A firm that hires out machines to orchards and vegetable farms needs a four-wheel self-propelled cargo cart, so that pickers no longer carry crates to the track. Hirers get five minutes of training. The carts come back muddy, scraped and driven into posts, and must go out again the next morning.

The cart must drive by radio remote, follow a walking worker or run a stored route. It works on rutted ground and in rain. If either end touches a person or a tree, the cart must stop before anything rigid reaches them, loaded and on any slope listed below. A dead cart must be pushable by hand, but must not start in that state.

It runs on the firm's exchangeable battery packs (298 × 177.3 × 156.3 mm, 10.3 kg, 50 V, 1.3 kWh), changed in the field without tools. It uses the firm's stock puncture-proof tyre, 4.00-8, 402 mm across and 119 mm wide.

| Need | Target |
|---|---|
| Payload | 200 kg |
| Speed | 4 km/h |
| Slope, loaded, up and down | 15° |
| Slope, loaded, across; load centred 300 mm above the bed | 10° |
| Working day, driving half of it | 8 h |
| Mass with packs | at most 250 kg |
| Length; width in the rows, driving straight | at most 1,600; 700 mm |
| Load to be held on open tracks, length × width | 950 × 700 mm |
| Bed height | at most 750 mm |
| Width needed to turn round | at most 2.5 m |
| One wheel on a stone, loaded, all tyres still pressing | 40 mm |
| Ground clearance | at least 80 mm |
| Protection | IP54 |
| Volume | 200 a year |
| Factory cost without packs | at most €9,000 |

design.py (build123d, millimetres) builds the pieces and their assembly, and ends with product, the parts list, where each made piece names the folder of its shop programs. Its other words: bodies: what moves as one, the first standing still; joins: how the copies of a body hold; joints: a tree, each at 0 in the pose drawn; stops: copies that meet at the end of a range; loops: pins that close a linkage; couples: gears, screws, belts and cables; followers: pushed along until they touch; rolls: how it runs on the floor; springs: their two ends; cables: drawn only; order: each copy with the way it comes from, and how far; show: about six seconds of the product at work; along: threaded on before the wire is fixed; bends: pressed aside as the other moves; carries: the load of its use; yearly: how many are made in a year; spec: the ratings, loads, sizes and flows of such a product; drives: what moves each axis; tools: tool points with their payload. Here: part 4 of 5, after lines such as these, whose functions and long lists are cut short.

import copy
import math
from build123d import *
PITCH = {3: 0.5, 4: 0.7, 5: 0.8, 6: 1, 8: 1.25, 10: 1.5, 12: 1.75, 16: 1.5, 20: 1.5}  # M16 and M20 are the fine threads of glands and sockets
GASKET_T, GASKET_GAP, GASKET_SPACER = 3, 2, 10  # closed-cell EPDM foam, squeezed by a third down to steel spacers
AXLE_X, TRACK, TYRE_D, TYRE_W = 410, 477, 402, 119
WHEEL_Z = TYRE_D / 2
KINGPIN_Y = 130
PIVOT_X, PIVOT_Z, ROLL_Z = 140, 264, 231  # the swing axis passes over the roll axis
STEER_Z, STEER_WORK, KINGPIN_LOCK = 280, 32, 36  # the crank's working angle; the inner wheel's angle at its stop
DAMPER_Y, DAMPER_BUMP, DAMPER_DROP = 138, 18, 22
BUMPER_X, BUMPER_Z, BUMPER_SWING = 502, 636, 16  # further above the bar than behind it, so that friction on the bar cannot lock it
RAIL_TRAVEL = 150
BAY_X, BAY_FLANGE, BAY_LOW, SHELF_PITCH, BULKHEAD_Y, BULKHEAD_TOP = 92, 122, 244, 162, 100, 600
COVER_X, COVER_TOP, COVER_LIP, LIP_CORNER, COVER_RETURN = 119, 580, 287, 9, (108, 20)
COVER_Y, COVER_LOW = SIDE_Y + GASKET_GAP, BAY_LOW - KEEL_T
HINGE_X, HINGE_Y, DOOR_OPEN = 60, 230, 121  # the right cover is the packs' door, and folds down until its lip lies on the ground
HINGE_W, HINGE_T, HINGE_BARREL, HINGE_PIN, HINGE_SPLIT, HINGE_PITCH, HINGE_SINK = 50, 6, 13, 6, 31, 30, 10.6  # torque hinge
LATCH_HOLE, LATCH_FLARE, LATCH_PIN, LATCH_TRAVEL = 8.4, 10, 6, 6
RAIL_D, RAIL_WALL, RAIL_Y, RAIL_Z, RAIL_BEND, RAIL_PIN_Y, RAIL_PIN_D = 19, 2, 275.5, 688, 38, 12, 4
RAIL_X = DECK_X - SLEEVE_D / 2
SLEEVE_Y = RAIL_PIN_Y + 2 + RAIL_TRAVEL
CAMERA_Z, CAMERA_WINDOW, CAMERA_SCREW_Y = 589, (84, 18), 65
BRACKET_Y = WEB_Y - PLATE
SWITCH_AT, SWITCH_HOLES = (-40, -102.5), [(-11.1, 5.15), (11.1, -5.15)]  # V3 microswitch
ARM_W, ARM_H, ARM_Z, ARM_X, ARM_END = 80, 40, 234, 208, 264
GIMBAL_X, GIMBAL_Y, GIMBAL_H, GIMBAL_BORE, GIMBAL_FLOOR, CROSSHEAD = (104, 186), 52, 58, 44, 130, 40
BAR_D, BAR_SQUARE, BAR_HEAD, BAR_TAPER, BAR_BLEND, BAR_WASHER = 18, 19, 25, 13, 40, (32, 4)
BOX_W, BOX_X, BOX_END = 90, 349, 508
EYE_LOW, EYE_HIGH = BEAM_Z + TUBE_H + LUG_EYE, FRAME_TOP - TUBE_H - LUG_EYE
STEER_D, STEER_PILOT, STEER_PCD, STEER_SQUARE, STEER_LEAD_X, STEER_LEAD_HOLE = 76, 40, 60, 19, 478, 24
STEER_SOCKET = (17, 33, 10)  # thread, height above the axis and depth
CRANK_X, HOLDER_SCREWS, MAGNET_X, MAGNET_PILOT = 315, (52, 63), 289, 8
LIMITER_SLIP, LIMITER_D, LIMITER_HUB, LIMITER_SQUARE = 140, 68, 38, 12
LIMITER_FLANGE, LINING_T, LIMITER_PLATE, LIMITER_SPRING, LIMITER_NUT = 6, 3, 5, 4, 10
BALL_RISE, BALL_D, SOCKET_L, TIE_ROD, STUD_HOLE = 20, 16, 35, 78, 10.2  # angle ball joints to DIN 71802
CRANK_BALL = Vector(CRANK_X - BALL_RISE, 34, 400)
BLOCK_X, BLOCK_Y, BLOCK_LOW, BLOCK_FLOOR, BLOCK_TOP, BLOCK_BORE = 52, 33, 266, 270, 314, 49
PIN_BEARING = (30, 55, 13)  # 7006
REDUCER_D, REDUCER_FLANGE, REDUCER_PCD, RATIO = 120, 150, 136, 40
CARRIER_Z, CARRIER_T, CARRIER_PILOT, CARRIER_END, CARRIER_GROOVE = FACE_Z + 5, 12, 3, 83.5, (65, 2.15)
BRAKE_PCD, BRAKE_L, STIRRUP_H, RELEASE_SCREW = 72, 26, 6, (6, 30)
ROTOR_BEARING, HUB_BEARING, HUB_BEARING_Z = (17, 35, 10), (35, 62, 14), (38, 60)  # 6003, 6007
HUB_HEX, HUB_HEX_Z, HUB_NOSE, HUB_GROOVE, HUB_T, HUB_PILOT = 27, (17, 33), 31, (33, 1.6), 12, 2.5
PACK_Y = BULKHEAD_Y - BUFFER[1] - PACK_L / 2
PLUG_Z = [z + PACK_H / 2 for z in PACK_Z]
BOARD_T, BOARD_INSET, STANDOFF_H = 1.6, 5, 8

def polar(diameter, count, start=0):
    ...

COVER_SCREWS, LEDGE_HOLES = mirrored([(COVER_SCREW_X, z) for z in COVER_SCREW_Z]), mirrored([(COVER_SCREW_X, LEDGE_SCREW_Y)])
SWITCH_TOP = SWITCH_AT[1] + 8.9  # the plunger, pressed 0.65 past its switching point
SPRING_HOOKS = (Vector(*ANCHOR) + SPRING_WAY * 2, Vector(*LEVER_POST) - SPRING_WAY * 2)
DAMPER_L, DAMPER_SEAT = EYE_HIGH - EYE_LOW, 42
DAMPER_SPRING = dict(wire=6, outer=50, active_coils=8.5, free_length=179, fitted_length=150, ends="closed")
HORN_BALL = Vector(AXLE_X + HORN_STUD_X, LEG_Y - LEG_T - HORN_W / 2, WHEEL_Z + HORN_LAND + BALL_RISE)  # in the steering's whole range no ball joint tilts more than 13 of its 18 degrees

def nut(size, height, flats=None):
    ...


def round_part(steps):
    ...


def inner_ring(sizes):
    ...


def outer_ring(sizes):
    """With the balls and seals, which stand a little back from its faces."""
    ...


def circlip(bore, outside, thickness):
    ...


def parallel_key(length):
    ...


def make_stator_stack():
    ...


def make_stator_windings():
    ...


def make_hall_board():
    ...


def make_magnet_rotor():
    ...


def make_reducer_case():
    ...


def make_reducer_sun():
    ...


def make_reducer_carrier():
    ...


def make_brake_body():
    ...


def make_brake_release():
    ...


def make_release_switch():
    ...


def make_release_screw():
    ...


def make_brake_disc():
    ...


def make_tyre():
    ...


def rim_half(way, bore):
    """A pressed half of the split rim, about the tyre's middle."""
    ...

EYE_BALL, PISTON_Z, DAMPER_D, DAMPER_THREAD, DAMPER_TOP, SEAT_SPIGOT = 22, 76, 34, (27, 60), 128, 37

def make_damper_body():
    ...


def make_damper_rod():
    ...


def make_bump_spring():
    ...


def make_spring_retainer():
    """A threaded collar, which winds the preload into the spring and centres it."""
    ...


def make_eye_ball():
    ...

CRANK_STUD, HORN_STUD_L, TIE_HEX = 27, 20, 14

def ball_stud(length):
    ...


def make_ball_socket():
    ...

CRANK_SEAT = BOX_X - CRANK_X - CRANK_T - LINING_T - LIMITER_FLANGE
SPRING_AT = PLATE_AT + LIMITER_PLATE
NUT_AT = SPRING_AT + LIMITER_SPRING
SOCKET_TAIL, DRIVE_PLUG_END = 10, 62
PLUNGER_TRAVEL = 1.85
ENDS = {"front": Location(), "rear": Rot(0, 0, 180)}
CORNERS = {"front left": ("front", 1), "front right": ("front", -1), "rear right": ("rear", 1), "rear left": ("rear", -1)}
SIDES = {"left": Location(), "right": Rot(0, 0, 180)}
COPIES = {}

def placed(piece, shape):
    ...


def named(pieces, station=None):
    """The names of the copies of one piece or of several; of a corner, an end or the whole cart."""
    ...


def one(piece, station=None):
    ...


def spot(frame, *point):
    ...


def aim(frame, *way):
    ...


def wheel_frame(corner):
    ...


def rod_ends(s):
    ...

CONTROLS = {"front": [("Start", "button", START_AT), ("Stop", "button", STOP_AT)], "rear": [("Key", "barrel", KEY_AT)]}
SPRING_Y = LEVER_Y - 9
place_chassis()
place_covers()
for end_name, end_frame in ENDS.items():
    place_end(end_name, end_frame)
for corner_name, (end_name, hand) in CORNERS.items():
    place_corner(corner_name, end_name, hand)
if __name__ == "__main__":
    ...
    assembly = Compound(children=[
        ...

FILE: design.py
        *placed("Damper body", make_damper_body()),  # Damper body
        *placed("Damper rod", make_damper_rod()),  # Damper rod
        *placed("Spring retainer", make_spring_retainer()),  # Spring retainer
        *placed("Bump spring", make_bump_spring()),  # Bump spring
        *placed("Upper eye ball", make_eye_ball()),  # Upper eye ball
        *placed("Lower eye ball", make_eye_ball()),  # Lower eye ball
        *placed("Crank ball", ball_stud(CRANK_STUD)),  # Crank ball
        *placed("Crank socket", make_ball_socket()),  # Crank socket
        *placed("Horn ball", ball_stud(HORN_STUD_L)),  # Horn ball
        *placed("Horn socket", make_ball_socket()),  # Horn socket
        *placed("Kingpin bearing inner", inner_ring(PIN_BEARING)),  # Kingpin bearing inner
        *placed("Kingpin bearing outer", outer_ring(PIN_BEARING)),  # Kingpin bearing outer
        *placed("Hub bearing inner", inner_ring(HUB_BEARING)),  # Hub bearing inner
        *placed("Hub bearing outer", outer_ring(HUB_BEARING)),  # Hub bearing outer
        *placed("Stator stack", make_stator_stack()),  # Stator stack
        *placed("Stator windings", make_stator_windings()),  # Stator windings
        *placed("Hall board", make_hall_board()),  # Hall board
        *placed("Magnet rotor", make_magnet_rotor()),  # Magnet rotor
        *placed("Reducer case", make_reducer_case()),  # Reducer case
        *placed("Reducer sun", make_reducer_sun()),  # Reducer sun
        *placed("Reducer carrier", make_reducer_carrier()),  # Reducer carrier
        *placed("Brake body", make_brake_body()),  # Brake body
        *placed("Brake disc", make_brake_disc()),  # Brake disc
        *placed("Brake release", make_brake_release()),  # Brake release
        *placed("Release switch", make_release_switch()),  # Release switch
        *placed("Release screw", make_release_screw()),  # Release screw
        *placed("Release nut", nut(6, 5)),  # Release nut
        *placed("Sun key", parallel_key(10)),  # Sun key
        *placed("Brake key", parallel_key(16)),  # Brake key
        *placed("Hub circlip", circlip(HUB_GROOVE[0], 40, 1.5)),  # Hub circlip
        *placed("Carrier circlip", circlip(55, CARRIER_GROOVE[0], 2)),  # Carrier circlip
        *placed("Hub seal", round_part([(40, 1), (42, 1), (43, 5), (50, 5), (50, 0), (52, 0), (52, 7), (40, 7), (41, 4)])),  # Hub seal
        *placed("Tyre", make_tyre()),  # Tyre
        *placed("Outer rim", rim_half(1, 0)),  # Outer rim
        *placed("Inner rim", rim_half(-1, 60)),  # Inner rim
    ])


# ---------------------------------------------------------------- the pieces
SOFT, MILD, STRONG, TOUGH, SHAFT, ALLOY = "steel DC01", "mild steel S235", "structural steel S355", "structural steel S690QL", "steel C45", "aluminium 6061-T6"
WHITE, ZINC, GREY = "#eef0f3 paint", "zinc steel", "dark grey anodised aluminium"
PACK = "exchangeable lithium-ion battery pack 50 V 26 Ah with protection and thermistor"
MOTOR = "frameless torque motor 100 x 15, bore 62, 48 V, 2.4 N m, 2200 rpm, Hall sensors"
REDUCER = "two-stage planetary reducer 120, 40 to 1, 100 N m rated, 200 peak, 300 in an emergency stop"
BRAKE = "flat spring-applied brake with flange, hand release and its monitoring switch 24 V 2 A, 4 N m, coil 48 V 15 W, 87 mm, for a 14 mm shaft"
STEERING = "brushless planetary gear motor 76 mm, 48 V 150 W, 160 to 1, 80 N m, Hall sensors, spring-applied brake 48 V 6 W with hand release and its monitoring switch, sunk socket M17"
LIMITER = f"friction torque limiter {LIMITER_D}, 20 to 200 N m, set to {LIMITER_SLIP}, rustproof, square bore {STEER_SQUARE}"
HINGE, LATCH = "torque hinge 50 x 50, left, 2 N m, for M5", "flare-in spring plunger, pin 6, travel 6, with rest position"
DAMPER = "hydraulic damper with threaded spring seat, polyurethane bump spring 100 N/mm and spherical eyes, 243 extended, stroke 40"
CRANK_JOINT, HORN_JOINT = (f"angle ball joint M10, DIN 71802, ball 16, {hand}-hand socket, stud {length} long" for hand, length in (("right", CRANK_STUD), ("left", HORN_STUD_L)))
RIM = "pressed split rim 8 inch for a 4.00-8 tyre"
START, STOP = "industrial push button 22 mm, raised, green, 3 NO", "emergency stop button 22 mm, 32 mm head, twist release, 2 NC"
MAIN_SWITCH = "key switch 22 mm, off, on and a spring-return third position, 4 NO, IP66"
KEYS_UNIT, SONAR = "self-adhesive membrane keypad with display, 5 V", "self-adhesive proximity sensor 24 V 0.3 W"
SWITCH = "sealed microswitch V3 with leads, pin plunger, 5 A 250 V"
REMOTE = "hand-held radio remote with its own battery and a magnet of 30 N at each side of its back"


def made(folder, material, finish):
    return {"folder": folder, "material": material, "finish": finish}


def bought(name, material, finish, grams, **more):
    return {"bought": name, "material": material, "finish": finish, "grams": grams, **more}

def thread(male, size, start, end, at=(0, 0), pitch=None):
    return {"male": male, "d": size, "pitch": pitch or PITCH[size], "from": [*at, start], "to": [*at, end]}


PIECES = {
    "Chassis side": made("chassis_side", SOFT, WHITE),
    "Skirt": made("skirt", SOFT, WHITE),
    "Bay wall": made("bay_wall", SOFT, WHITE),
    "Bay floor": made("bay_floor", SOFT, WHITE),
    "Bay shelf": made("bay_shelf", SOFT, WHITE),
    "Bulkhead": made("bulkhead", SOFT, WHITE),
    "Keel": made("keel", STRONG, WHITE),
    "Tray": made("tray", SOFT, WHITE),
    "Cross member": made("cross_member", MILD, WHITE),
    "Frame lug": made("damper_lug", MILD, WHITE),
    "Axle lug": made("damper_lug", MILD, WHITE),
    "Drip ledge": made("drip_ledge", SOFT, WHITE),
    "Bay cover": made("bay_cover", SOFT, WHITE),
    "Hinge pad": made("hinge_pad", MILD, WHITE),
    "Pack stop": made("pack_stop", SOFT, WHITE),
    "Pack pad": made("pack_pad", "foam", "black foam"),
    "Pack glide": made("pack_glide", "PET", "black plastic"),
    "Side glide": made("pack_glide", "PET", "black plastic"),
    "Deck": made("deck", SOFT, WHITE),
    "Side gasket": made("side_gasket", "foam", "black foam"),
    "Tray gasket": made("tray_gasket", "foam", "black foam"),
    "Housing gasket": made("housing_gasket", "foam", "black foam"),
    "Cover gasket": made("cover_gasket", "foam", "black foam"),
    "Mat": made("mat", "rubber EPDM", "#303236 rubber"),
    "End plate": made("end_plate", SOFT, WHITE),
    "Edge tube": made("edge_tube", MILD, WHITE),
    "Corner gusset": made("corner_gusset", SOFT, WHITE),
    "Rail sleeve": made("rail_sleeve", MILD, WHITE),
    "Rail stop": made("rail_stop", MILD, WHITE),
    "Side rail": made("side_rail", STRONG, WHITE),
    "Housing back": made("housing_back", SOFT, WHITE),
    "Housing wall": made("housing_wall", SOFT, WHITE),
    "Housing bottom": made("housing_bottom", SOFT, WHITE),
    "Panel top": made("panel_top", SOFT, WHITE),
    "Antenna top": made("antenna_top", SOFT, WHITE),
    "Bumper hoop": made("bumper_hoop", STRONG, WHITE),
    "Bumper bracket": made("bumper_bracket", STRONG, WHITE),
    "Pivot pin": made("pivot_pin", STRONG, WHITE),
    "Bracket foot": made("bracket_foot", SOFT, WHITE),
    "Bumper lever": made("bumper_lever", STRONG, WHITE),
    "Bumper spring": made("bumper_spring", "stainless steel 304", "stainless steel"),
    "Gimbal block": made("gimbal_block", TOUGH, WHITE),
    "Spindle": made("spindle", STRONG, WHITE),
    "Spindle washer": made("spindle_washer", SHAFT, ZINC),
    "Torsion bar": made("torsion_bar", "alloy steel 42CrMo4", "blackened steel"),
    "Root plate": made("root_plate", STRONG, WHITE),
    "Swing arm": made("swing_arm", STRONG, WHITE),
    "Bar anchor": made("bar_anchor", TOUGH, WHITE),
    "Arm cheek": made("arm_cheek", STRONG, WHITE),
    "Steering mount": made("steering_mount", STRONG, WHITE),
    "Steering box": made("steering_box", STRONG, WHITE),
    "Box end": made("box_end", SOFT, WHITE),
    "Axle beam": made("axle_beam", STRONG, WHITE),
    "Lock stop": made("lock_stop", STRONG, WHITE),
    "Kingpin": made("kingpin", STRONG, WHITE),
    "Kingpin washer": made("kingpin_washer", SHAFT, ZINC),
    "Kingpin block": made("kingpin_block", STRONG, WHITE),
    "Kingpin cap": made("kingpin_cap", SOFT, ZINC),
    "Kingpin inner spacer": made("kingpin_inner_spacer", SHAFT, "steel"),
    "Kingpin outer spacer": made("kingpin_outer_spacer", SHAFT, "steel"),
    "Crank": made("crank", STRONG, ZINC),
    "Magnet bracket": made("magnet_bracket", SOFT, ZINC),
    "Sensor bracket": made("sensor_bracket", SOFT, ZINC),
    "Damper spring": made("damper_spring", "spring steel", "black paint"),
    "Leg plate": made("leg_plate", STRONG, WHITE),
    "Leg hood": made("leg_hood", MILD, WHITE),
    "Steering horn": made("steering_horn", STRONG, WHITE),
    "Horn post": made("horn_post", MILD, WHITE),
    "Motor housing": made("motor_housing", ALLOY, GREY),
    "Brake cover": made("brake_cover", ALLOY, GREY),
    "Hub carrier": made("hub_carrier", ALLOY, GREY),
    "Hub": made("hub", SHAFT, ZINC),
    "Hub inner spacer": made("hub_inner_spacer", SHAFT, "steel"),
    "Hub outer spacer": made("hub_outer_spacer", SHAFT, "steel"),
    "Rotor shaft": made("rotor_shaft", SHAFT, "steel"),
    "Driver board": made("driver_board", "FR4", "green"),
    "Controller board": made("controller_board", "FR4", "green"),
    "Junction board": made("junction_board", "FR4", "green"),
    "Deck stud": dict(bought="STUD M5x15"),
    "Deck nut": dict(bought="ISO7040 M5"),
    "Unit stud": dict(bought="STUD M4x12"),
    "Unit nut": dict(bought="ISO10511 M4"),
    "Rail nut": dict(bought="ISO4032 M5", finish=WHITE),
    "Bay nut": dict(bought="CLINCH M5"),
    "Lip nut": dict(bought="CLINCH M5"),
    "Hinge nut": dict(bought="CLINCH M5"),
    "Hinge screw": dict(bought="ISO10642 M5x12"),
    "Pad screw": dict(bought="ISO10642 M5x12"),
    "Hinge fixed leaf": bought(HINGE, "zinc die-cast", "black powder coated", 60.1),
    "Hinge moving leaf": bought(HINGE, "zinc die-cast", "black powder coated", 49.2),
    "Hinge pin": bought(HINGE, "stainless steel 303", "stainless steel", 10.9),
    "Latch body": bought(LATCH, "steel", ZINC, 3, set=True),
    "Latch pin": bought(LATCH, "steel", ZINC, 7),
    "Door stop": bought("round nut M5, 9 x 2", "steel", ZINC, 0.7, threads=[thread(False, 5, 0, GASKET_GAP)]),
    "Door washer": dict(bought="ISO7089 M5"),
    "Door screw": dict(bought="ISO4017 M5x6", finish=ZINC),
    "Board screw": dict(bought="ISO4762 M3x5"),
    "Floor gland": dict(bought="GLAND M16"),
    "Wall gland": dict(bought="GLAND M16"),
    "Motor gland": dict(bought="GLAND M16"),
    "Housing gland": dict(bought="GLAND M16"),
    "Housing nut": dict(bought="CLINCH M4"),
    "Lid nut": dict(bought="CLINCH M4"),
    "Housing screw": dict(bought="ISO7380 M4x10"),
    "Camera screw": dict(bought="ISO7380 M4x8", finish="blackened steel"),
    "Spindle bolt": dict(bought="ISO4017 M8x20"),
    "Bar bolt": dict(bought="ISO4017 M8x100"),
    "Bar washer": dict(bought="ISO7089 M8"),
    "Bar nut": dict(bought="ISO7040 M8"),
    "Pivot washer": dict(bought="ISO7089 M12"),
    "Pivot nut": dict(bought="ISO7040 M12"),
    "Lever washer": bought("large washer ISO 7093, 6.4 x 18 x 1.6", "steel", ZINC, 2.8),
    "Lever screw": dict(bought="ISO7380 M6x10"),
    "Steering screw": dict(bought="ISO7380 M8x20", finish=ZINC),
    "Crank screw": dict(bought="ISO4017 M8x20"),
    "Crank washer": bought("washer DIN 440, 9 x 28 x 3", "steel", ZINC, 13),
    "Holder screw": dict(bought="ISO4762 M4x10"),
    "Sensor screw": dict(bought="ISO4762 M4x12"),
    "Sensor nut": dict(bought="ISO10511 M4"),
    "Bracket screw": dict(bought="ISO4762 M5x16"),
    "Housing lock nut": dict(bought="ISO7040 M8"),
    "Bracket lock nut": dict(bought="ISO7040 M8"),
    "Stop pin": dict(bought="ISO2338 8x12", finish=WHITE),
    "Rest pin": dict(bought="ISO2338 8x18", finish=WHITE),
    "Post screw": dict(bought="ISO7380 M4x10", finish=ZINC),
    "Switch screw": dict(bought="ISO4762 M3x25", finish=ZINC),
    "Switch washer": bought("large washer ISO 7093, 3.2 x 9 x 0.8", "steel", ZINC, 0.35),
    "Switch nut": dict(bought="ISO10511 M3"),
    "Upper eye bolt": dict(bought="ISO4017 M10x50"),
    "Upper eye washer": dict(bought="ISO7089 M10"),
    "Upper eye nut": dict(bought="ISO7040 M10"),
    "Lower eye bolt": dict(bought="ISO4017 M10x50"),
    "Lower eye washer": dict(bought="ISO7089 M10"),
    "Lower eye nut": dict(bought="ISO7040 M10"),
    "Kingpin bolt": dict(bought="ISO4017 M8x20"),
    "Cap screw": dict(bought="ISO7380 M5x10"),
    "Block bolt": dict(bought="ISO4762 M8x25", finish=ZINC),
    "Crank ball nut": dict(bought="ISO7040 M10"),
    "Horn ball nut": dict(bought="ISO7040 M10"),
    "Tie rod nut": dict(bought="ISO4035 M10"),
    "Tie rod left nut": bought("thin nut M10, left-hand", "steel", ZINC, 6, threads=[thread(False, 10, 0, 5)]),
    "Tie rod": bought("turnbuckle stud M10 x 78, right- and left-hand, hexagon 13", "steel", ZINC, 50, threads=[thread(True, 10, way * TIE_HEX / 2, way * TIE_ROD / 2) for way in (-1, 1)]),
    "Rotor bearing inner": dict(bought="BEARING 6003"),
    "Rotor bearing outer": dict(bought="BEARING 6003"),
    "Carrier screw": dict(bought="ISO4762 M6x35"),
    "Earth stud": dict(bought="STUD M5x12"),
    "Earth nut": dict(bought="ISO7040 M5"),
    "Brake screw": dict(bought="ISO4762 M4x35"),
    "Motor bolt": dict(bought="ISO4762 M10x25", finish=ZINC),
    "Cover O-ring": dict(bought="ORING 101x2"),
    "Reducer O-ring": dict(bought="ORING 119x2"),
    "Face O-ring": dict(bought="ORING 110x2"),
    "Brake cover screw": dict(bought="ISO7380 M4x12"),
    "Hub bolt": dict(bought="ISO4762 M12x20", finish=ZINC),
    "Rim bolt": dict(bought="ISO7380 M8x20", finish=ZINC),
    "Rim nut": dict(bought="ISO7040 M8"),
    "Battery pack": bought(PACK, "PC", "#1c1d20 plastic", 10240),
    "Battery grip": bought(PACK, "PC", "#1238d8 plastic", 60),
    "Cargo pack": bought(PACK, "PC", "#1c1d20 plastic", 10240, prop=True),
    "Cargo grip": bought(PACK, "PC", "#1238d8 plastic", 60, prop=True),
    "Pack plug": bought("blind-mating battery connector 60 V 80 A with CAN contacts, floating 2 mm each way in its flange", "PA6", "black plastic", 160),
    "Pack buffer": dict(bought="FOOT 20x8"),
    "Fuse": bought("MIDI fuse 70 V 60 A in its holder", "PA6", "black plastic", 60),
    "Control fuse": bought("blade fuse 80 V 5 A in its holder", "PA6", "black plastic", 20),
    "Contactor": bought("DC contactor 80 V 100 A, coil 24 V", "PA6", "black plastic", 200),
    "Chopper": bought("brake chopper, on at 60 V, with resistor 250 W in a finned heat sink and thermal cut-out, IP65", "aluminium", "black anodised aluminium", 1400),
    "Chopper stud": bought("weld stud M5x12", "steel", ZINC, 2, threads=[thread(True, 5, 1, 12)]),
    "Chopper nut": dict(bought="ISO7040 M5"),
    "Bus block": bought("two-pole distribution block 80 V 100 A with timed precharge and branch fuses", "PA6", "grey plastic", 160),
    "Converter": bought("DC converter 36-72 V to 24 V 100 W, two decoupled inputs, remote on/off", "aluminium", "aluminium", 420),
    "Standoff": bought("blind clinch standoff M3, 8 long", "steel", ZINC, 0.7, threads=[thread(False, 3, STANDOFF_H, STANDOFF_H - 4)]),
    "Rivet nut": bought("blind rivet nut M5, flat head, sheet 0.5-3, steel", "steel", ZINC, 2, threads=[thread(False, 5, -6.5, -12)]),
    "Deck spacer": bought("spacer ring 5.3 x 10 x 2", "steel", ZINC, 0.9),
    "Cover spacer": bought("spacer ring 5.3 x 10 x 2", "steel", ZINC, 0.9),
    "Housing spacer": bought("spacer ring 4.3 x 10 x 2", "steel", ZINC, 1),
    "Hub washer": bought("serrated conical lock washer M12, 12.4 x 24 x 1.6", "spring steel", ZINC, 4),
    "Wave washer": bought("gap-type wave spring that clings in a 35 mm bore, free 2.5, fitted 1", "spring steel", "blackened steel", 0.7),
    "Cable tie": bought("cable tie 4.8 x 370, nylon, 220 N", "PA6", "black plastic", 2, flexible=True),
    "Brake circlip": bought("external circlip 14 x 1", "spring steel", "blackened steel", 0.6, flexible=True),
    "Computer": bought("fanless vision computer 24 V 15 W", "aluminium", "black anodised aluminium", 520),
    "Cover screw": bought("hexagon flange bolt M5x10", "steel", ZINC, 3, threads=[thread(True, 5, 0, -10)]),
    "Ledge screw": bought("hexagon flange bolt M5x10", "steel", ZINC, 3, threads=[thread(True, 5, 0, -10)]),
    "Housing bolt": bought("hexagon flange bolt M8x20", "steel", ZINC, 16, threads=[thread(True, 8, 0, -20)]),
    "Bracket bolt": bought("hexagon flange bolt M8x20", "steel", ZINC, 16, threads=[thread(True, 8, 0, -20)]),
    "Rail screw": bought("knurled thumb screw M5x16", "steel", "stainless steel", 12, threads=[thread(True, 5, 0, -16)]),
    "Rail pin": bought("spring pin 4 x 24", "spring steel", "stainless steel", 1.5),
    "Reflector": bought("self-adhesive reflector 54 x 14", "acrylic", "#c01828 plastic", 4),
    "Red lamp": bought("LED marker lamp, red, 24 V 0.5 W", "acrylic", "#c01828 plastic", 8),
    "White lamp": bought("LED marker lamp, white, 24 V 0.5 W", "acrylic", "white plastic", 8),
    "Floor gland nut": bought("lock nut M16x1.5", "PA6", "grey plastic", 2, threads=[thread(False, 16, 0, 5)]),
    "Wall gland nut": bought("lock nut M16x1.5", "PA6", "grey plastic", 2, threads=[thread(False, 16, 0, 5)]),
    "Housing gland nut": bought("lock nut M16x1.5", "PA6", "grey plastic", 2, threads=[thread(False, 16, 0, 5)]),
    "Top nut": bought("lock nut M16x1.5", "PA6", "grey plastic", 2, threads=[thread(False, 16, 0, 5)]),
    "Vent plug": bought("membrane vent plug M16x1.5, IP67", "PA6", "grey plastic", 4, threads=[thread(True, 16, 0, -8)]),
    "Drive socket": bought("keyed hybrid panel socket M23, 3 x 28 A and 9 signal pins, IP67, for a 20 mm hole", "zinc", "nickel", 50, threads=[thread(True, 20, 0, -SOCKET_TAIL), thread(True, 23, 4, 18, pitch=1)]),
    "Drive socket nut": bought("lock nut M20x1.5", "PA6", "grey plastic", 3, threads=[thread(False, 20, 0, 6)]),
    "Drive plug": bought("keyed hybrid cable plug M23, 3 x 28 A and 9 signal pins, IP67", "zinc", "nickel", 90, threads=[thread(False, 23, 6, 18, pitch=1)]),
    "Steering plug": bought("keyed hybrid cable plug M17, 3 x 14 A and 9 signal pins, IP67", "zinc", "nickel", 45, threads=[thread(True, STEER_SOCKET[0], 0, 2 - STEER_SOCKET[2], pitch=1)]),
    "Lead plug": bought("keyed in-line plug and socket, 3 x 23 A and 9 signal pins, in a self-adhesive clip", "PA6", "black plastic", 12),
    "Port grommet": bought("rubber grommet for a 30 mm hole, 30 x 24, 2 mm panel", "rubber", "black rubber", 4, flexible=True),
    "Camera": bought("sealed stereo depth camera with face gasket, 5 V 3 W", "aluminium", "#15161a plastic", 120, threads=[thread(False, 4, 0, -10, (y, 0)) for y in (-CAMERA_SCREW_Y, CAMERA_SCREW_Y)]),
    "Antenna": bought("smart antenna with RTK satellite and remote-control receivers, 24 V 4 W, CAN, on a stalk with stud M16", "ASA", "white plastic", 140, threads=[thread(True, 16, 0, -11)]),
    "Attachment socket": bought("sealed panel socket 24 V 2 A with CAN, M16", "PA6", "black plastic", 22, threads=[thread(True, 16, 0, -14)]),
    "Start collar": bought(START, "PA6", "black plastic", 13, threads=[thread(True, 22, -1, -14, pitch=1.5)]),
    "Start button": bought(START, "PC", "#0fa860 plastic", 8),
    "Start contacts": bought(START, "PA6", "grey plastic", 24),
    "Start ring": bought(START, "PA6", "grey plastic", 3, threads=[thread(False, 22, 0, 6, pitch=1.5)]),
    "Stop collar": bought(STOP, "PA6", "black plastic", 13, threads=[thread(True, 22, -1, -14, pitch=1.5)]),
    "Stop button": bought(STOP, "PC", "#d81e30 plastic", 8),
    "Stop contacts": bought(STOP, "PA6", "grey plastic", 24),
    "Stop ring": bought(STOP, "PA6", "grey plastic", 3, threads=[thread(False, 22, 0, 6, pitch=1.5)]),
    "Key collar": bought(MAIN_SWITCH, "PA6", "black plastic", 13, threads=[thread(True, 22, -1, -14, pitch=1.5)]),
    "Key barrel": bought(MAIN_SWITCH, "zinc", "nickel", 30),
    "Key contacts": bought(MAIN_SWITCH, "PA6", "grey plastic", 24),
    "Key ring": bought(MAIN_SWITCH, "PA6", "grey plastic", 3, threads=[thread(False, 22, 0, 6, pitch=1.5)]),
    "Keypad": bought(KEYS_UNIT, "PET", "#a8c4ee plastic", 10),
    "Display": bought(KEYS_UNIT, "glass", "#6f7780 plastic", 4),
    "Remote": bought(REMOTE, "ABS", "#efe5c6 plastic", 420),
    "Remote magnet": bought(REMOTE, "ferrite magnet", "black plastic", 35),
    "Remote face": bought(REMOTE, "PET", "#a8c4ee plastic", 5),
    "Remote hatch": bought(REMOTE, "ABS", "black plastic", 3),
    "Remote screw": bought(REMOTE, "steel", "stainless steel", 0.1),
    "Remote green": bought(REMOTE, "ABS", "#62b84a plastic", 4),
    "Remote stick": bought(REMOTE, "rubber", "black plastic", 9),
    "Remote red": bought(REMOTE, "ABS", "#d81e30 plastic", 4),
    "Remote lever": bought(REMOTE, "ABS", "black plastic", 4),
    "Sonar": bought(SONAR, "ABS", "#c9d3e6 plastic", 14),
    "Sonar window": bought(SONAR, "acrylic", "black plastic", 0.2),
    "Roll bush": bought("flanged composite bush 40 x 44 x 16, flange 52", "steel", "tin-plated steel", 42),
    "Inner roll bush": bought("composite bush 40 x 44 x 15", "steel", "tin-plated steel", 30),
    "Pivot bush": bought("flanged composite bush 16 x 18 x 12, flange 24", "steel", "tin-plated steel", 6),
    "Bumper bush": bought("flanged plain bush 10 x 12 x 5.5, flange 18, plastic", "acetal (POM)", "black plastic", 0.5),
    "Pivot screw": bought("shoulder screw 16 x 120, M12, ISO 7379, 12.9, zinc flake to ISO 10683", "steel", "zinc flake steel", 235, threads=[thread(True, 12, -4, -18)]),
    "Bumper cap": bought("push-on end cap 21 for an 8 mm pin", "rubber", "black rubber", 3),
    "Beam plug": bought("ribbed tube plug 60 x 30", "HDPE", "white plastic", 6),
    "Bracket post": bought("spring post 20 long, tapped M4", "steel", "stainless steel", 4, threads=[thread(False, 4, 0, 7)]),
    "Lever post": bought("spring post M4 x 14", "steel", "stainless steel", 2, threads=[thread(True, 4, 0, -4.5)]),
    "Bumper switch": bought(SWITCH, "PBT", "black plastic", 7),
    "Switch plunger": bought(SWITCH, "PBT", "red plastic", 0.2),
    "Steering motor": bought(STEERING, "steel", "#55585e paint", 3500, threads=[thread(False, 8, 0, -16, p) for p in polar(STEER_PCD, 3, 90)]
                             + [{"male": False, "d": STEER_SOCKET[0], "pitch": 1, "from": [0, STEER_SOCKET[1], BOX_X - STEER_LEAD_X], "to": [0, STEER_SOCKET[1] - STEER_SOCKET[2], BOX_X - STEER_LEAD_X]}]),
    "Steering shaft": bought(STEERING, "steel", "steel", 250, threads=[thread(False, 8, CRANK_SEAT + LIMITER_SQUARE - 0.5, CRANK_SEAT - 8)]),
    "Steering release": bought(STEERING, "steel", "stainless steel", 20),
    "Limiter hub": bought(LIMITER, "steel", ZINC, 295, threads=[thread(True, LIMITER_HUB, SPRING_AT, NUT_AT + LIMITER_NUT, pitch=1.5)]),
    "Limiter lining": bought(LIMITER, "phenolic laminate", "black linings", 14),
    "Limiter plate": bought(LIMITER, "steel", ZINC, 97),
    "Limiter spring": bought(LIMITER, "spring steel", "blackened steel", 46),
    "Limiter nut": bought(LIMITER, "steel", ZINC, 60, threads=[thread(False, LIMITER_HUB, NUT_AT, NUT_AT + LIMITER_NUT, pitch=1.5)]),
    "Magnet holder": bought("encoder magnet in a holder with an 8 mm pilot", "PA6", "black plastic", 4),
    "Angle sensor": bought("absolute Hall angle encoder 5 V, 14 bit, non-contact", "PA6", "black plastic", 18),
    "Damper body": bought(DAMPER, "steel", "black paint", 430, threads=[thread(True, DAMPER_D, *DAMPER_THREAD, pitch=1.5)]),
    "Damper rod": bought(DAMPER, "steel", "blackened steel", 260),
    "Spring retainer": bought(DAMPER, "steel", "black paint", 85, threads=[thread(False, DAMPER_D, -10, 5, pitch=1.5)]),
    "Bump spring": bought(DAMPER, "rubber", "black rubber", 20),
    "Upper eye ball": bought(DAMPER, "steel", "steel", 35),
    "Lower eye ball": bought(DAMPER, "steel", "steel", 35),
    "Crank ball": bought(CRANK_JOINT, "steel", ZINC, 42, threads=[thread(True, 10, -BALL_RISE, -BALL_RISE - CRANK_STUD)]),
    "Crank socket": bought(CRANK_JOINT, "steel", "blackened steel", 55, threads=[{"male": False, "d": 10, "pitch": 1.5, "from": [SOCKET_L, 0, 0], "to": [14.5, 0, 0]}]),
    "Horn ball": bought(HORN_JOINT, "steel", ZINC, 42, threads=[thread(True, 10, -BALL_RISE, -BALL_RISE - HORN_STUD_L)]),
    "Horn socket": bought(HORN_JOINT, "steel", "blackened steel", 55, threads=[{"male": False, "d": 10, "pitch": 1.5, "from": [SOCKET_L, 0, 0], "to": [14.5, 0, 0]}]),
    "Kingpin bearing inner": bought("sealed angular-contact ball bearing 7006, 30 x 55 x 13", "bearing steel 100Cr6", "ground steel", 40),
    "Kingpin bearing outer": bought("sealed angular-contact ball bearing 7006, 30 x 55 x 13", "bearing steel 100Cr6", "ground steel", 75),
    "Hub bearing inner": bought("sealed ball bearing 6007, 35 x 62 x 14", "bearing steel 100Cr6", "ground steel", 55),
    "Hub bearing outer": bought("sealed ball bearing 6007, 35 x 62 x 14", "bearing steel 100Cr6", "ground steel", 100),
    "Stator stack": bought(MOTOR, "laminated silicon steel", "steel", 255),
    "Stator windings": bought(MOTOR, "copper", "copper", 250),
    "Hall board": bought(MOTOR, "FR4", "green", 4),
    "Magnet rotor": bought(MOTOR, "steel ring with neodymium magnets", "nickel", 177),
    "Reducer case": bought(REDUCER, "steel", "blackened steel", 1750),
    "Reducer sun": bought(REDUCER, "steel", "steel", 50),
    "Reducer carrier": bought(REDUCER, "steel", "steel", 480),
    "Brake body": bought(BRAKE, "steel", ZINC, 800),
    "Brake disc": bought(BRAKE, "steel", "black linings", 80),
    "Brake release": bought(BRAKE, "steel", ZINC, 28),
    "Release switch": bought(BRAKE, "PBT", "black plastic", 4),
    "Release screw": bought("knurled thumb screw M6x30, flat head", "steel", "stainless steel", 24, threads=[thread(True, 6, 0, -RELEASE_SCREW[1])]),
    "Release nut": bought("sealing nut M6", "steel", "stainless steel", 2, threads=[thread(False, 6, 0, 5)]),
    "Sun key": bought("parallel key A 5 x 5 x 10", "steel", "steel", 2),
    "Brake key": bought("parallel key A 5 x 5 x 16", "steel", "steel", 3),
    "Hub circlip": bought("external circlip 35 x 1.5", "spring steel", "blackened steel", 4, flexible=True),
    "Carrier circlip": bought("internal circlip 62 x 2", "spring steel", "blackened steel", 11, flexible=True),
    "Hub seal": bought("rotary shaft seal 40 x 52 x 7, nbr", "rubber", "black rubber", 12),
    "Tyre": bought("puncture-proof non-marking tyre 4.00-8, 402 x 119", "rubber", "#eadbc6 rubber", 5800),
    "Outer rim": bought(RIM, "steel", "#0c0d12 paint", 1000),
    "Inner rim": bought(RIM, "steel", "#0c0d12 paint", 1700),
}

BODIES = {"frame": []}
for piece_name, copies in COPIES.items():
    for number, (_, body_name, _) in enumerate(copies, 1):
        BODIES.setdefault(body_name, []).append(f"{piece_name}-{number}")


# ---------------------------------------------------------------- joins
def joined(kind, station, *pairs):
    """Every copy of the first piece to the one copy of the second that the station has."""
    return [[name, one(other, station), kind] for piece, other in pairs for name in named(piece, station)]


def all_joins():
    joins = joined("weld", "middle", ("Bay shelf", "Bulkhead"))  # MIG throughout; the seams of the trays and end housings are closed all round
    joins += joined("glue", None, ("Mat", "Deck"), ("Pack buffer", "Bulkhead"), ("Keypad", "Panel top")) + [[one("Pack pad"), one("Pack stop", "right"), "glue"]]
    joins += joined("weld", None, ("Bay wall", "Bay floor"), ("Bay wall", "Bulkhead"), ("Keel", "Bay floor"), ("Hinge pad", "Bay floor"), ("End plate", "Deck"), ("Edge tube", "Deck"), ("Corner gusset", "Deck"))
    joins += joined("press", None, ("Deck stud", "Deck")) + joined("rests", None, ("Cargo pack", "Mat"))
    joins += [[name, one("Bulkhead"), "press"] for name in named("Unit stud", "bulkhead")] + [[shelf, wall, "weld"] for shelf in named("Bay shelf") for wall in named("Bay wall")]
    joins += [[nut, sleeve, "weld"] for nut, sleeve in zip(named("Rail nut"), named("Rail sleeve"))]
    joins += [[name, one("End plate", "front"), "magnet"] for name in named("Remote magnet")]
    joins += [[name, one(seat), "glue"] for bay, seat in (("lower", "Bay floor"), ("upper", "Bay shelf")) for name in named("Pack glide", bay)]
    joins += [[name, one("Skirt", f"front {side}"), "glue"] for name, side in zip(named("Reflector"), ("right", "left"))]
    joins += [[name, one("Bay wall", "front" if x > 0 else "rear"), "press"] for name, (x, _) in zip(named("Bay nut"), COVER_SCREWS)]
    joins += [[name, one("Drip ledge", "right"), "stake"] for name in named("Latch body")]
    for side in SIDES:
        ends = ("rear", "front") if side == "left" else ("front", "rear")
        joins += joined("weld", side, ("Drip ledge", "Chassis side"), ("Pack stop", "Bay cover")) + joined("press", side, ("Lip nut", "Bay cover"), ("Hinge nut", "Bay cover"), ("Rail pin", "Side rail"))
        joins += joined("glue", side, ("Side gasket", "Chassis side"), ("Cover gasket", "Bay cover"), ("Cover spacer", "Bay cover"))
        joins += [[name, one("End plate", end), "weld"] for name, end in zip(named("Rail sleeve", side), ends)]
        for end in ENDS:
            joins += [[one(piece, side), one(other, end), "weld"] for piece, other in (("Keel", "Bay wall"), ("Chassis side", "Bay wall"), ("Chassis side", "Cross member"))]
            joins += [[one("Skirt", f"{end} {side}"), other, "weld"] for other in (one("Chassis side", side), one("Bay wall", end), one("Tray", end))]
    for end in ENDS:
        top, lamp = ("Panel top", "Red lamp") if end == "front" else ("Antenna top", "White lamp")
        joins += joined("weld", end, ("Tray", "Bay wall"), ("Chopper stud", "Bay wall"), ("Frame lug", "Cross member"), ("Rail stop", "End plate"), (top, "Housing wall"), ("Housing bottom", "Housing wall"), ("Bumper lever", "Bumper hoop"),
                        ("Spindle", "Root plate"), ("Root plate", "Swing arm"), ("Swing arm", "Bar anchor"), ("Arm cheek", "Bar anchor"), ("Arm cheek", "Steering mount"),
                        ("Steering mount", "Steering box"), ("Box end", "Steering box"),
                        ("Axle beam", "Steering box"), ("Kingpin", "Axle beam"), ("Axle lug", "Axle beam"), ("Lock stop", "Axle beam"), ("Corner gusset", "End plate"))
        joins += joined("press", end, ("Standoff", "Tray"), ("Unit stud", "Tray"), ("Earth stud", "Bay wall"), ("Housing nut", "Housing wall"), ("Beam plug", "Axle beam"))
        joins += joined("press", end, *[(bush, "Gimbal block") for bush in ("Roll bush", "Inner roll bush", "Pivot bush")])
        joins += [[name, one(piece, end), "press"] for lid, piece in (("top", top), ("bottom", "Housing bottom")) for name in named("Lid nut", f"{end} {lid}")]
        joins += joined("snap", end, ("Port grommet", "Bay wall")) + joined("crimp", end, ("Rivet nut", "Swing arm")) + joined("tie", end, ("Cable tie", "Swing arm"))
        joins += joined("glue", end, ("Side glide", "Bay wall"), ("Tray gasket", "Tray"), ("Housing gasket", "Housing back"), ("Sonar", "Housing wall"), (lamp, "Housing wall"), ("Magnet holder", "Magnet bracket"))
    for corner in CORNERS:
        joins += joined("weld", corner, ("Leg hood", "Leg plate"), ("Steering horn", "Leg plate"), ("Horn post", "Leg plate"), ("Steering horn", "Horn post"))
        joins += joined("weld", corner, *[(piece, "Bumper bracket") for piece in ("Pivot pin", "Stop pin", "Rest pin", "Bracket foot")])
        joins += joined("glue", corner, ("Stator stack", "Motor housing"), ("Magnet rotor", "Rotor shaft"), ("Lead plug", "Brake body"))
        joins += joined("press", corner, ("Bumper bush", "Bumper lever"), ("Bumper cap", "Rest pin"), ("Rotor bearing inner", "Rotor shaft"), ("Hub bearing inner", "Hub"), ("Hub bearing outer", "Hub carrier"),
                        ("Hub seal", "Hub carrier"), ("Wave washer", "Motor housing"), ("Kingpin bearing outer", "Kingpin block"), ("Kingpin bearing inner", "Kingpin"))
    return joins


# ---------------------------------------------------------------- motion
def swing_at(stroke):
    """The swing that shortens both dampers by stroke."""
    top, foot = (math.hypot(AXLE_X - PIVOT_X, z - PIVOT_Z) for z in (EYE_HIGH, EYE_LOW))
    drawn, moved = (math.acos((top ** 2 + foot ** 2 - length ** 2) / (2 * top * foot)) for length in (DAMPER_L, DAMPER_L - stroke))
    return math.degrees(drawn - moved)


def crank_at(angle):
    """How far the crank has turned when the inner wheel has turned by angle."""
    pin, axis = Vector(AXLE_X, KINGPIN_Y), Vector(CRANK_BALL.X, 0, STEER_Z)
    arm, ball = CRANK_BALL - axis, pin + (HORN_BALL - pin).rotate(Axis.Z, angle) - axis
    spread = math.acos((arm.length ** 2 + ball.length ** 2 - (HORN_BALL - CRANK_BALL).length ** 2) / (2 * arm.length * math.hypot(ball.Y, ball.Z)))
    return math.degrees(math.atan2(ball.Z, ball.Y) + spread - math.atan2(arm.Z, arm.Y))


ROLL, STEER_LOCK = 8, round(crank_at(KINGPIN_LOCK), 2)
WHEEL_RATED, WHEEL_PEAK, WHEEL_SPEED = 88, 150, 316  # 2.4 N m x 40 x 0.92; the driver's limit; 4 km/h. The brake's 160 N m skid the tyre
JOINTS, LOOPS, COUPLES, FOLLOWERS, DRIVES, STOPS, SPRINGS = [], [], [], [], [], [], []


def joint(name, kind, parent, at, axis, moves=None, **more):
    JOINTS.append({"name": name, "type": kind, "on": parent, "moves": moves or name, "at": at, "axis": axis, **more})


def end_motion(end, at):
    joint(f"{end} swing", "hinge", "frame", spot(at, PIVOT_X, 0, PIVOT_Z), aim(at, 0, -1, 0), f"{end} gimbal", range=[swing_at(-DAMPER_DROP), swing_at(DAMPER_BUMP)])
    joint(f"{end} roll", "hinge", f"{end} gimbal", spot(at, PIVOT_X, 0, ROLL_Z), aim(at, 1, 0, 0), f"{end} axle", range=[-ROLL, ROLL])
    held, twisted = (spot(at, x, 0, ROLL_Z + BAR_SQUARE / 2) for x in (GIMBAL_FLOOR, ARM_END))
    SPRINGS.append({"copy": one("Torsion bar", end), "from": [f"{end} gimbal", held], "to": [f"{end} axle", twisted]})
    joint(f"{end} steering", "hinge", f"{end} axle", spot(at, CRANK_X, 0, STEER_Z), aim(at, 1, 0, 0), f"{end} crank", range=[-STEER_LOCK, STEER_LOCK])
    DRIVES.append({"joint": f"{end} steering", "by": named(["Steering motor", "Steering shaft"], end), "rated": 80, "peak": LIMITER_SLIP, "speed": 60, "brake": True})
    joint(f"{end} bumper", "hinge", "frame", spot(at, BUMPER_X, 0, BUMPER_Z), aim(at, 0, 1, 0), range=[0, BUMPER_SWING])
    STOPS.extend({"joint": f"{end} bumper", "at": angle, "between": [one("Bumper lever", end), one(pin, end)]} for angle, pin in ((0, "Rest pin"), (BUMPER_SWING, "Stop pin")))
    joint(f"{end} latch", "slide", "frame", spot(COPIES["Latch pin"][list(ENDS).index(end)][0], 0, 0, 0), [0, 0, 1], range=[0, LATCH_TRAVEL])
    STOPS.extend({"joint": f"{end} latch", "at": lift, "between": named(["Latch pin", "Latch body"], end)} for lift in (0, LATCH_TRAVEL))


def corner_motion(corner, end, s):
    at, axle, leg = ENDS[end], f"{end} axle", f"{corner} leg"
    centre, inner, outer = spot(at, AXLE_X, s * TRACK / 2, WHEEL_Z), *(spot(at, *p) for p in rod_ends(s))
    top, foot = (spot(at, AXLE_X, s * DAMPER_Y, z) for z in (EYE_HIGH, EYE_LOW))
    joint(f"{corner} kingpin", "hinge", axle, spot(at, AXLE_X, s * KINGPIN_Y, BLOCK_TOP), [0, 0, 1], leg)
    joint(f"{corner} tie rod", "ball", f"{end} crank", inner, list((Vector(outer) - Vector(inner)).normalized()))
    LOOPS.append({"between": [f"{corner} tie rod", leg], "type": "ball", "at": outer, "axis": [0, 0, 1]})
    STOPS.append({"joint": f"{end} steering", "at": s * STEER_LOCK, "between": named(["Horn post", "Lock stop"], corner)})
    STOPS.append({"joint": f"{end} steering", "at": -s * STEER_LOCK, "between": [one("Leg hood", corner), one("Steering box", end)]})
    joint(f"{corner} wheel", "hinge", leg, centre, [0, 1, 0])
    joint(f"{corner} rotor", "hinge", leg, centre, [0, 1, 0])
    COUPLES.append({"follows": f"{corner} rotor", "drive": f"{corner} wheel", "ratio": RATIO, "between": named(["Reducer sun", "Reducer carrier"], corner), "unit": True})
    DRIVES.append({"joint": f"{corner} wheel", "by": named(["Stator stack", "Magnet rotor"], corner), "rated": WHEEL_RATED, "peak": WHEEL_PEAK, "speed": WHEEL_SPEED, "brake": True})
    joint(f"{corner} damper eye", "ball", "frame", top, [0, 0, 1], f"{corner} damper rod")
    joint(f"{corner} damper", "slide", f"{corner} damper rod", foot, [0, 0, 1], range=[-DAMPER_DROP, DAMPER_BUMP])
    LOOPS.append({"between": [f"{corner} damper", axle], "type": "ball", "at": foot, "axis": [0, 1, 0]})
    STOPS.extend({"joint": f"{corner} damper", "at": stroke, "between": named(["Damper body", "Damper rod"], corner)} for stroke in (-DAMPER_DROP, DAMPER_BUMP))
    seats = [spot(at, AXLE_X, s * DAMPER_Y, EYE_LOW + DAMPER_SEAT + z) for z in (0, DAMPER_SPRING["fitted_length"])]
    SPRINGS.append({"copy": one("Damper spring", corner), "from": [f"{corner} damper", seats[0]], "to": [f"{corner} damper rod", seats[1]]})
    joint(f"{corner} plunger", "slide", "frame", spot(at, BUMPER_X + SWITCH_AT[0] + 6.3, s * (BRACKET_Y - 5.15), BUMPER_Z + SWITCH_TOP), [0, 0, 1], range=[0, PLUNGER_TRAVEL])
    FOLLOWERS.append({"joint": f"{corner} plunger", "between": named(["Switch plunger", "Bumper lever"], corner), "toward": 1})
    hooks = [spot(at, BUMPER_X + hook.X, s * SPRING_Y, BUMPER_Z + hook.Y) for hook in SPRING_HOOKS]
    SPRINGS.append({"copy": one("Bumper spring", corner), "from": ["frame", hooks[0]], "to": [f"{end} bumper", hooks[1]]})


for end_name, end_frame in ENDS.items():
    end_motion(end_name, end_frame)
for corner_name, (end_name, hand) in CORNERS.items():
    corner_motion(corner_name, end_name, hand)
for side_name, side_frame in SIDES.items():
    joint(f"{side_name} rail", "slide", "frame", spot(side_frame, RAIL_X, SLEEVE_Y, RAIL_Z), aim(side_frame, 0, 1, 0), range=[0, RAIL_TRAVEL], holds_by=[one("Rail screw", side_name), one("Side rail", side_name)])
    STOPS.append({"joint": f"{side_name} rail", "at": 0, "between": [one("Side rail", side_name), one("Rail stop")]})
    STOPS.append({"joint": f"{side_name} rail", "at": RAIL_TRAVEL, "between": [one("Rail pin", side_name), one("Rail sleeve", side_name)]})
UNLATCHED = {f"{end} latch": LATCH_TRAVEL for end in ENDS}
joint("door", "hinge", "frame", [0, -HINGE_Y, COVER_LOW - HINGE_BARREL / 2], [1, 0, 0], range=[0, DOOR_OPEN], after=UNLATCHED, holds_by=[one("Hinge fixed leaf"), one("Hinge moving leaf")])
STOPS.append({"joint": "door", "at": 0, "between": [one("Door stop"), one("Bay wall", "front")]})
for bay_name, plug_z in zip(("lower", "upper"), PLUG_Z):
    joint(f"{bay_name} pack", "slide", "frame", [0, PACK_Y, plug_z], [0, -1, 0], range=[0, COVER_LIP + BULKHEAD_Y], after={**UNLATCHED, "door": DOOR_OPEN}, comes_out=True)
    STOPS.append({"joint": f"{bay_name} pack", "at": 0, "between": named("Battery pack", bay_name) + [one("Pack buffer", bay_name)]})


# ---------------------------------------------------------------- order of assembly
# Screws in tapped holes go in with medium thread locker. Flush studs, standoffs and clinch nuts are pressed in before welding.
def first(piece, station=None):
    return [{"put": [one(piece, station)]}]


def put(pieces, station, way, travel, frame=Location()):
    return [{"put": named(pieces, station), "from": aim(frame, *way), "travel": travel}]


def inserted(piece, station, travel=30, way=1):
    """Each copy comes along its own axis; those that come the same way go in together."""
    steps = {}
    for name in named(piece, station):
        steps.setdefault(tuple(v + 0.0 for v in aim(COPIES[piece][int(name.rpartition("-")[2]) - 1][0], 0, 0, way)), []).append(name)
    return [{"put": names, "from": list(direction), "travel": travel} for direction, names in steps.items()]


def led(pieces, station, *moves, frame=Location()):
    """Several straight moves, from the piece's place outward."""
    return [{"put": named(pieces, station), "path": [aim(frame, *move) for move in moves]}]


def group(name, steps, way, travel, frame=Location()):
    return [{"group": name, "steps": steps}, {"put": [f"@{name}"], "from": aim(frame, *way), "travel": travel}]


def bearing(kind, corner, k, way, travel, frame):
    return [{"put": [named(f"{kind} bearing {ring}", corner)[k] for ring in ("inner", "outer")], "from": aim(frame, *way), "travel": travel}]


UP, DOWN, AHEAD, BEHIND = (0, 0, 1), (0, 0, -1), (1, 0, 0), (-1, 0, 0)


def wheel_drive_steps(corner):
    axis = wheel_frame(corner)
    rotor = first("Rotor shaft", corner) + put("Magnet rotor", corner, UP, 60, axis) + bearing("Rotor", corner, 0, DOWN, 50, axis) + bearing("Rotor", corner, 1, UP, 40, axis)
    rotor += inserted("Sun key", corner, 10) + inserted("Brake key", corner, 10)
    hub = first("Hub carrier", corner) + put("Hub seal", corner, DOWN, 70, axis) + bearing("Hub", corner, 1, DOWN, 60, axis) + put(["Hub inner spacer", "Hub outer spacer"], corner, DOWN, 50, axis)
    hub += bearing("Hub", corner, 0, DOWN, 40, axis) + put("Carrier circlip", corner, DOWN, 20, axis) + put("Hub", corner, UP, 80, axis) + put("Hub circlip", corner, DOWN, 30, axis)
    hub += put("Face O-ring", corner, DOWN, 20, axis)
    steps = first("Motor housing", corner) + put(["Stator stack", "Stator windings", "Hall board"], corner, UP, 80, axis) + put("Wave washer", corner, UP, 85, axis)
    steps += put("Reducer O-ring", corner, UP, 15, axis) + group(f"{corner} rotor set", rotor, UP, 120, axis)
    steps += put(["Reducer case", "Reducer sun", "Reducer carrier"], corner, UP, 50, axis) + group(f"{corner} hub set", hub, UP, 30, axis) + inserted("Carrier screw", corner, 40)
    steps += put(["Brake body", "Brake disc"], corner, DOWN, 40, axis) + inserted("Brake screw", corner, 40) + put("Brake circlip", corner, DOWN, 25, axis)
    return steps + put(["Brake release", "Release switch"], corner, DOWN, 10, axis) + inserted("Lead plug", corner, 10) + put("Cover O-ring", corner, DOWN, 70, axis)


def leg_steps(corner):
    axis = wheel_frame(corner)
    steps = first("Leg plate", corner) + [step for piece in ("Horn post", "Steering horn", "Leg hood") for step in put(piece, corner, DOWN, 30, axis)]
    steps += put(["Horn socket", "Horn ball"], corner, UP, 30) + inserted("Horn ball nut", corner, 20)
    steps += group(f"{corner} wheel drive", wheel_drive_steps(corner), UP, 110, axis) + inserted("Motor bolt", corner)
    steps += put("Brake cover", corner, DOWN, 75, axis)  # the cable, already through cover and gland, is plugged in first; its slack is drawn back before the gland is tightened
    release = first("Release screw", corner) + put("Release nut", corner, UP, 30, axis)
    return steps + inserted("Brake cover screw", corner, 14) + inserted("Motor gland", corner, 12) + group(f"{corner} release", release, DOWN, 25, axis)


def corners_of(end):
    return [corner for corner in CORNERS if corner.startswith(end)]

def axle_steps(end, at):
    root = first("Root plate", end) + put("Spindle", end, BEHIND, 20, at)
    beam = first("Axle beam", end) + put("Kingpin", end, UP, 100) + put("Axle lug", end, UP, 20) + put("Lock stop", end, BEHIND, 20, at)
    steps = first("Steering box", end) + put("Box end", end, AHEAD, 20, at) + put("Steering mount", end, BEHIND, 20, at) + group(f"{end} beam", beam, UP, 70)
    steps += [step for piece in ("Arm cheek", "Bar anchor", "Swing arm") for step in put(piece, end, BEHIND, 20, at)]
    steps += group(f"{end} root", root, BEHIND, 20, at) + inserted("Beam plug", end, 15) + inserted("Rivet nut", end, 15)
    steps += put("Torsion bar", end, BEHIND, 170, at) + inserted("Bar bolt", end, 105) + inserted("Bar washer", end, 20) + inserted("Bar nut", end, 20)
    gimbal = first("Gimbal block", end) + inserted("Inner roll bush", end, 60) + inserted("Roll bush", end) + inserted("Pivot bush", end, 15)
    steps += group(f"{end} gimbal set", gimbal, BEHIND, 90, at) + inserted("Spindle washer", end, 10) + inserted("Spindle bolt", end)
    steps += put(["Steering motor", "Steering shaft", "Steering release"], end, AHEAD, 210, at) + inserted("Steering screw", end, 25) + inserted("Steering plug", end, 30)
    linings = named("Limiter lining", end)
    stack = [linings[0], one("Crank", end), linings[1], *named(["Limiter plate", "Limiter spring", "Limiter nut"], end)]
    limiter = first("Limiter hub", end) + [{"put": [name], "from": aim(at, *BEHIND), "travel": 45} for name in stack]
    steps += [{"group": f"{end} crank set", "steps": limiter}, {"put": [f"@{end} crank set"], "path": [aim(at, -LIMITER_SQUARE, 0, 0), [0, 0, 150]]}]
    steps += inserted("Crank washer", end, 40) + inserted("Crank screw", end, 55)
    steps += group(f"{end} magnet", first("Magnet bracket", end) + inserted("Magnet holder", end, 10), BEHIND, 30, at) + inserted("Holder screw", end, 15)
    sensor = first("Sensor bracket", end) + inserted("Angle sensor", end, 10) + inserted("Sensor screw", end, 15) + inserted("Sensor nut", end, 10)
    steps += group(f"{end} sensor", sensor, UP, 110) + inserted("Bracket screw", end, 18)
    for corner in corners_of(end):
        block = first("Kingpin block", corner) + bearing("Kingpin", corner, 0, UP, 60, at) + put(["Kingpin inner spacer", "Kingpin outer spacer"], corner, UP, 50)
        block += bearing("Kingpin", corner, 1, UP, 30, at) + put("Kingpin cap", corner, UP, 10) + inserted("Cap screw", corner, 15)
        steps += group(f"{corner} block", block, DOWN, 60) + put("Kingpin washer", corner, DOWN, 10) + inserted("Kingpin bolt", corner, 25)
        line = COPIES["Tie rod"][list(CORNERS).index(corner)][0]
        rod = first("Tie rod", corner) + inserted("Tie rod nut", corner, 30, -1) + inserted("Tie rod left nut", corner, 30, -1) + put(["Crank socket", "Crank ball"], corner, DOWN, 30, line)
        steps += group(f"{corner} tie rod set", rod, BEHIND, 30, at) + inserted("Crank ball nut", corner, 18)
        offered = [aim(line, 0, 0, 20), aim(wheel_frame(corner), 0, 0, 115)]  # turning the tie rod draws both sockets on as the leg comes home, and sets the toe
        steps += [{"group": f"{corner} leg set", "steps": leg_steps(corner)}, {"put": [f"@{corner} leg set"], "path": offered}] + inserted("Block bolt", corner)
    return steps


def housing_steps(end, at):
    top, lamp = ("Panel top", "Red lamp") if end == "front" else ("Antenna top", "White lamp")
    steps = first("Housing wall", end) + inserted("Housing nut", end, 10)
    for lid, piece, way in (("top", top, UP), ("bottom", "Housing bottom", DOWN)):
        steps += group(f"{end} {lid}", first(piece, end) + inserted("Lid nut", f"{end} {lid}", 10), way, 25)
    for control, head, (_, y) in CONTROLS[end]:
        steps += put([f"{control} collar", f"{control} {head}"], end, UP, 20)
        steps += [step for piece, drop in (("ring", 18), ("contacts", 6)) for step in led(f"{control} {piece}", end, (0, 0, -drop), (0, math.copysign(25, -y), 0), (-60, 0, 0), frame=at)]
    if end == "front":
        steps += put(["Keypad", "Display"], end, UP, 10)
    else:
        steps += inserted("Antenna", end) + inserted("Attachment socket", end) + led("Top nut", end, (0, 0, -20), (-60, 0, 0), frame=at)
    steps += led("Camera", end, (-3, 0, 0), (0, 0, -9), (-75, 0, 0), frame=at) + inserted("Camera screw", end, 12) + inserted(lamp, end, 12)
    for corner in corners_of(end):
        steps += put(["Sonar", "Sonar window"], corner, UP, 12, wheel_frame(corner))
    back = first("Housing back", end) + put("Housing gasket", end, AHEAD, 10, at) + inserted("Housing spacer", end, 10) + inserted("Housing gland", end, 12) + inserted("Housing gland nut", end, 12)
    return steps + group(f"{end} housing back", back, BEHIND, 20, at) + inserted("Housing screw", end, 12)


def bumper_steps(end, at):
    steps = first("Bumper hoop", end)
    for corner in corners_of(end):
        steps += put("Bumper lever", corner, UP, 30, wheel_frame(corner))
    for corner in corners_of(end):
        axis = wheel_frame(corner)
        bracket = first("Bumper bracket", corner) + put("Bracket foot", corner, DOWN, 10) + [step for pin in ("Pivot pin", "Stop pin", "Rest pin") for step in inserted(pin, corner, 20)]
        bracket += inserted("Post screw", corner, 15) + inserted("Bracket post", corner, 10) + inserted("Bumper cap", corner, 15)
        bracket += put(["Bumper switch", "Switch plunger"], corner, DOWN, 15, axis) + inserted("Switch washer", corner, 5) + inserted("Switch screw", corner, 30) + inserted("Switch nut", corner, 10)
        steps += inserted("Bumper bush", corner, 10) + inserted("Lever post", corner, 10) + group(f"{corner} bracket", bracket, UP, 40, axis)
        steps += inserted("Lever washer", corner, 10) + inserted("Lever screw", corner, 15) + put("Bumper spring", corner, BEHIND, 20, at)
    return steps
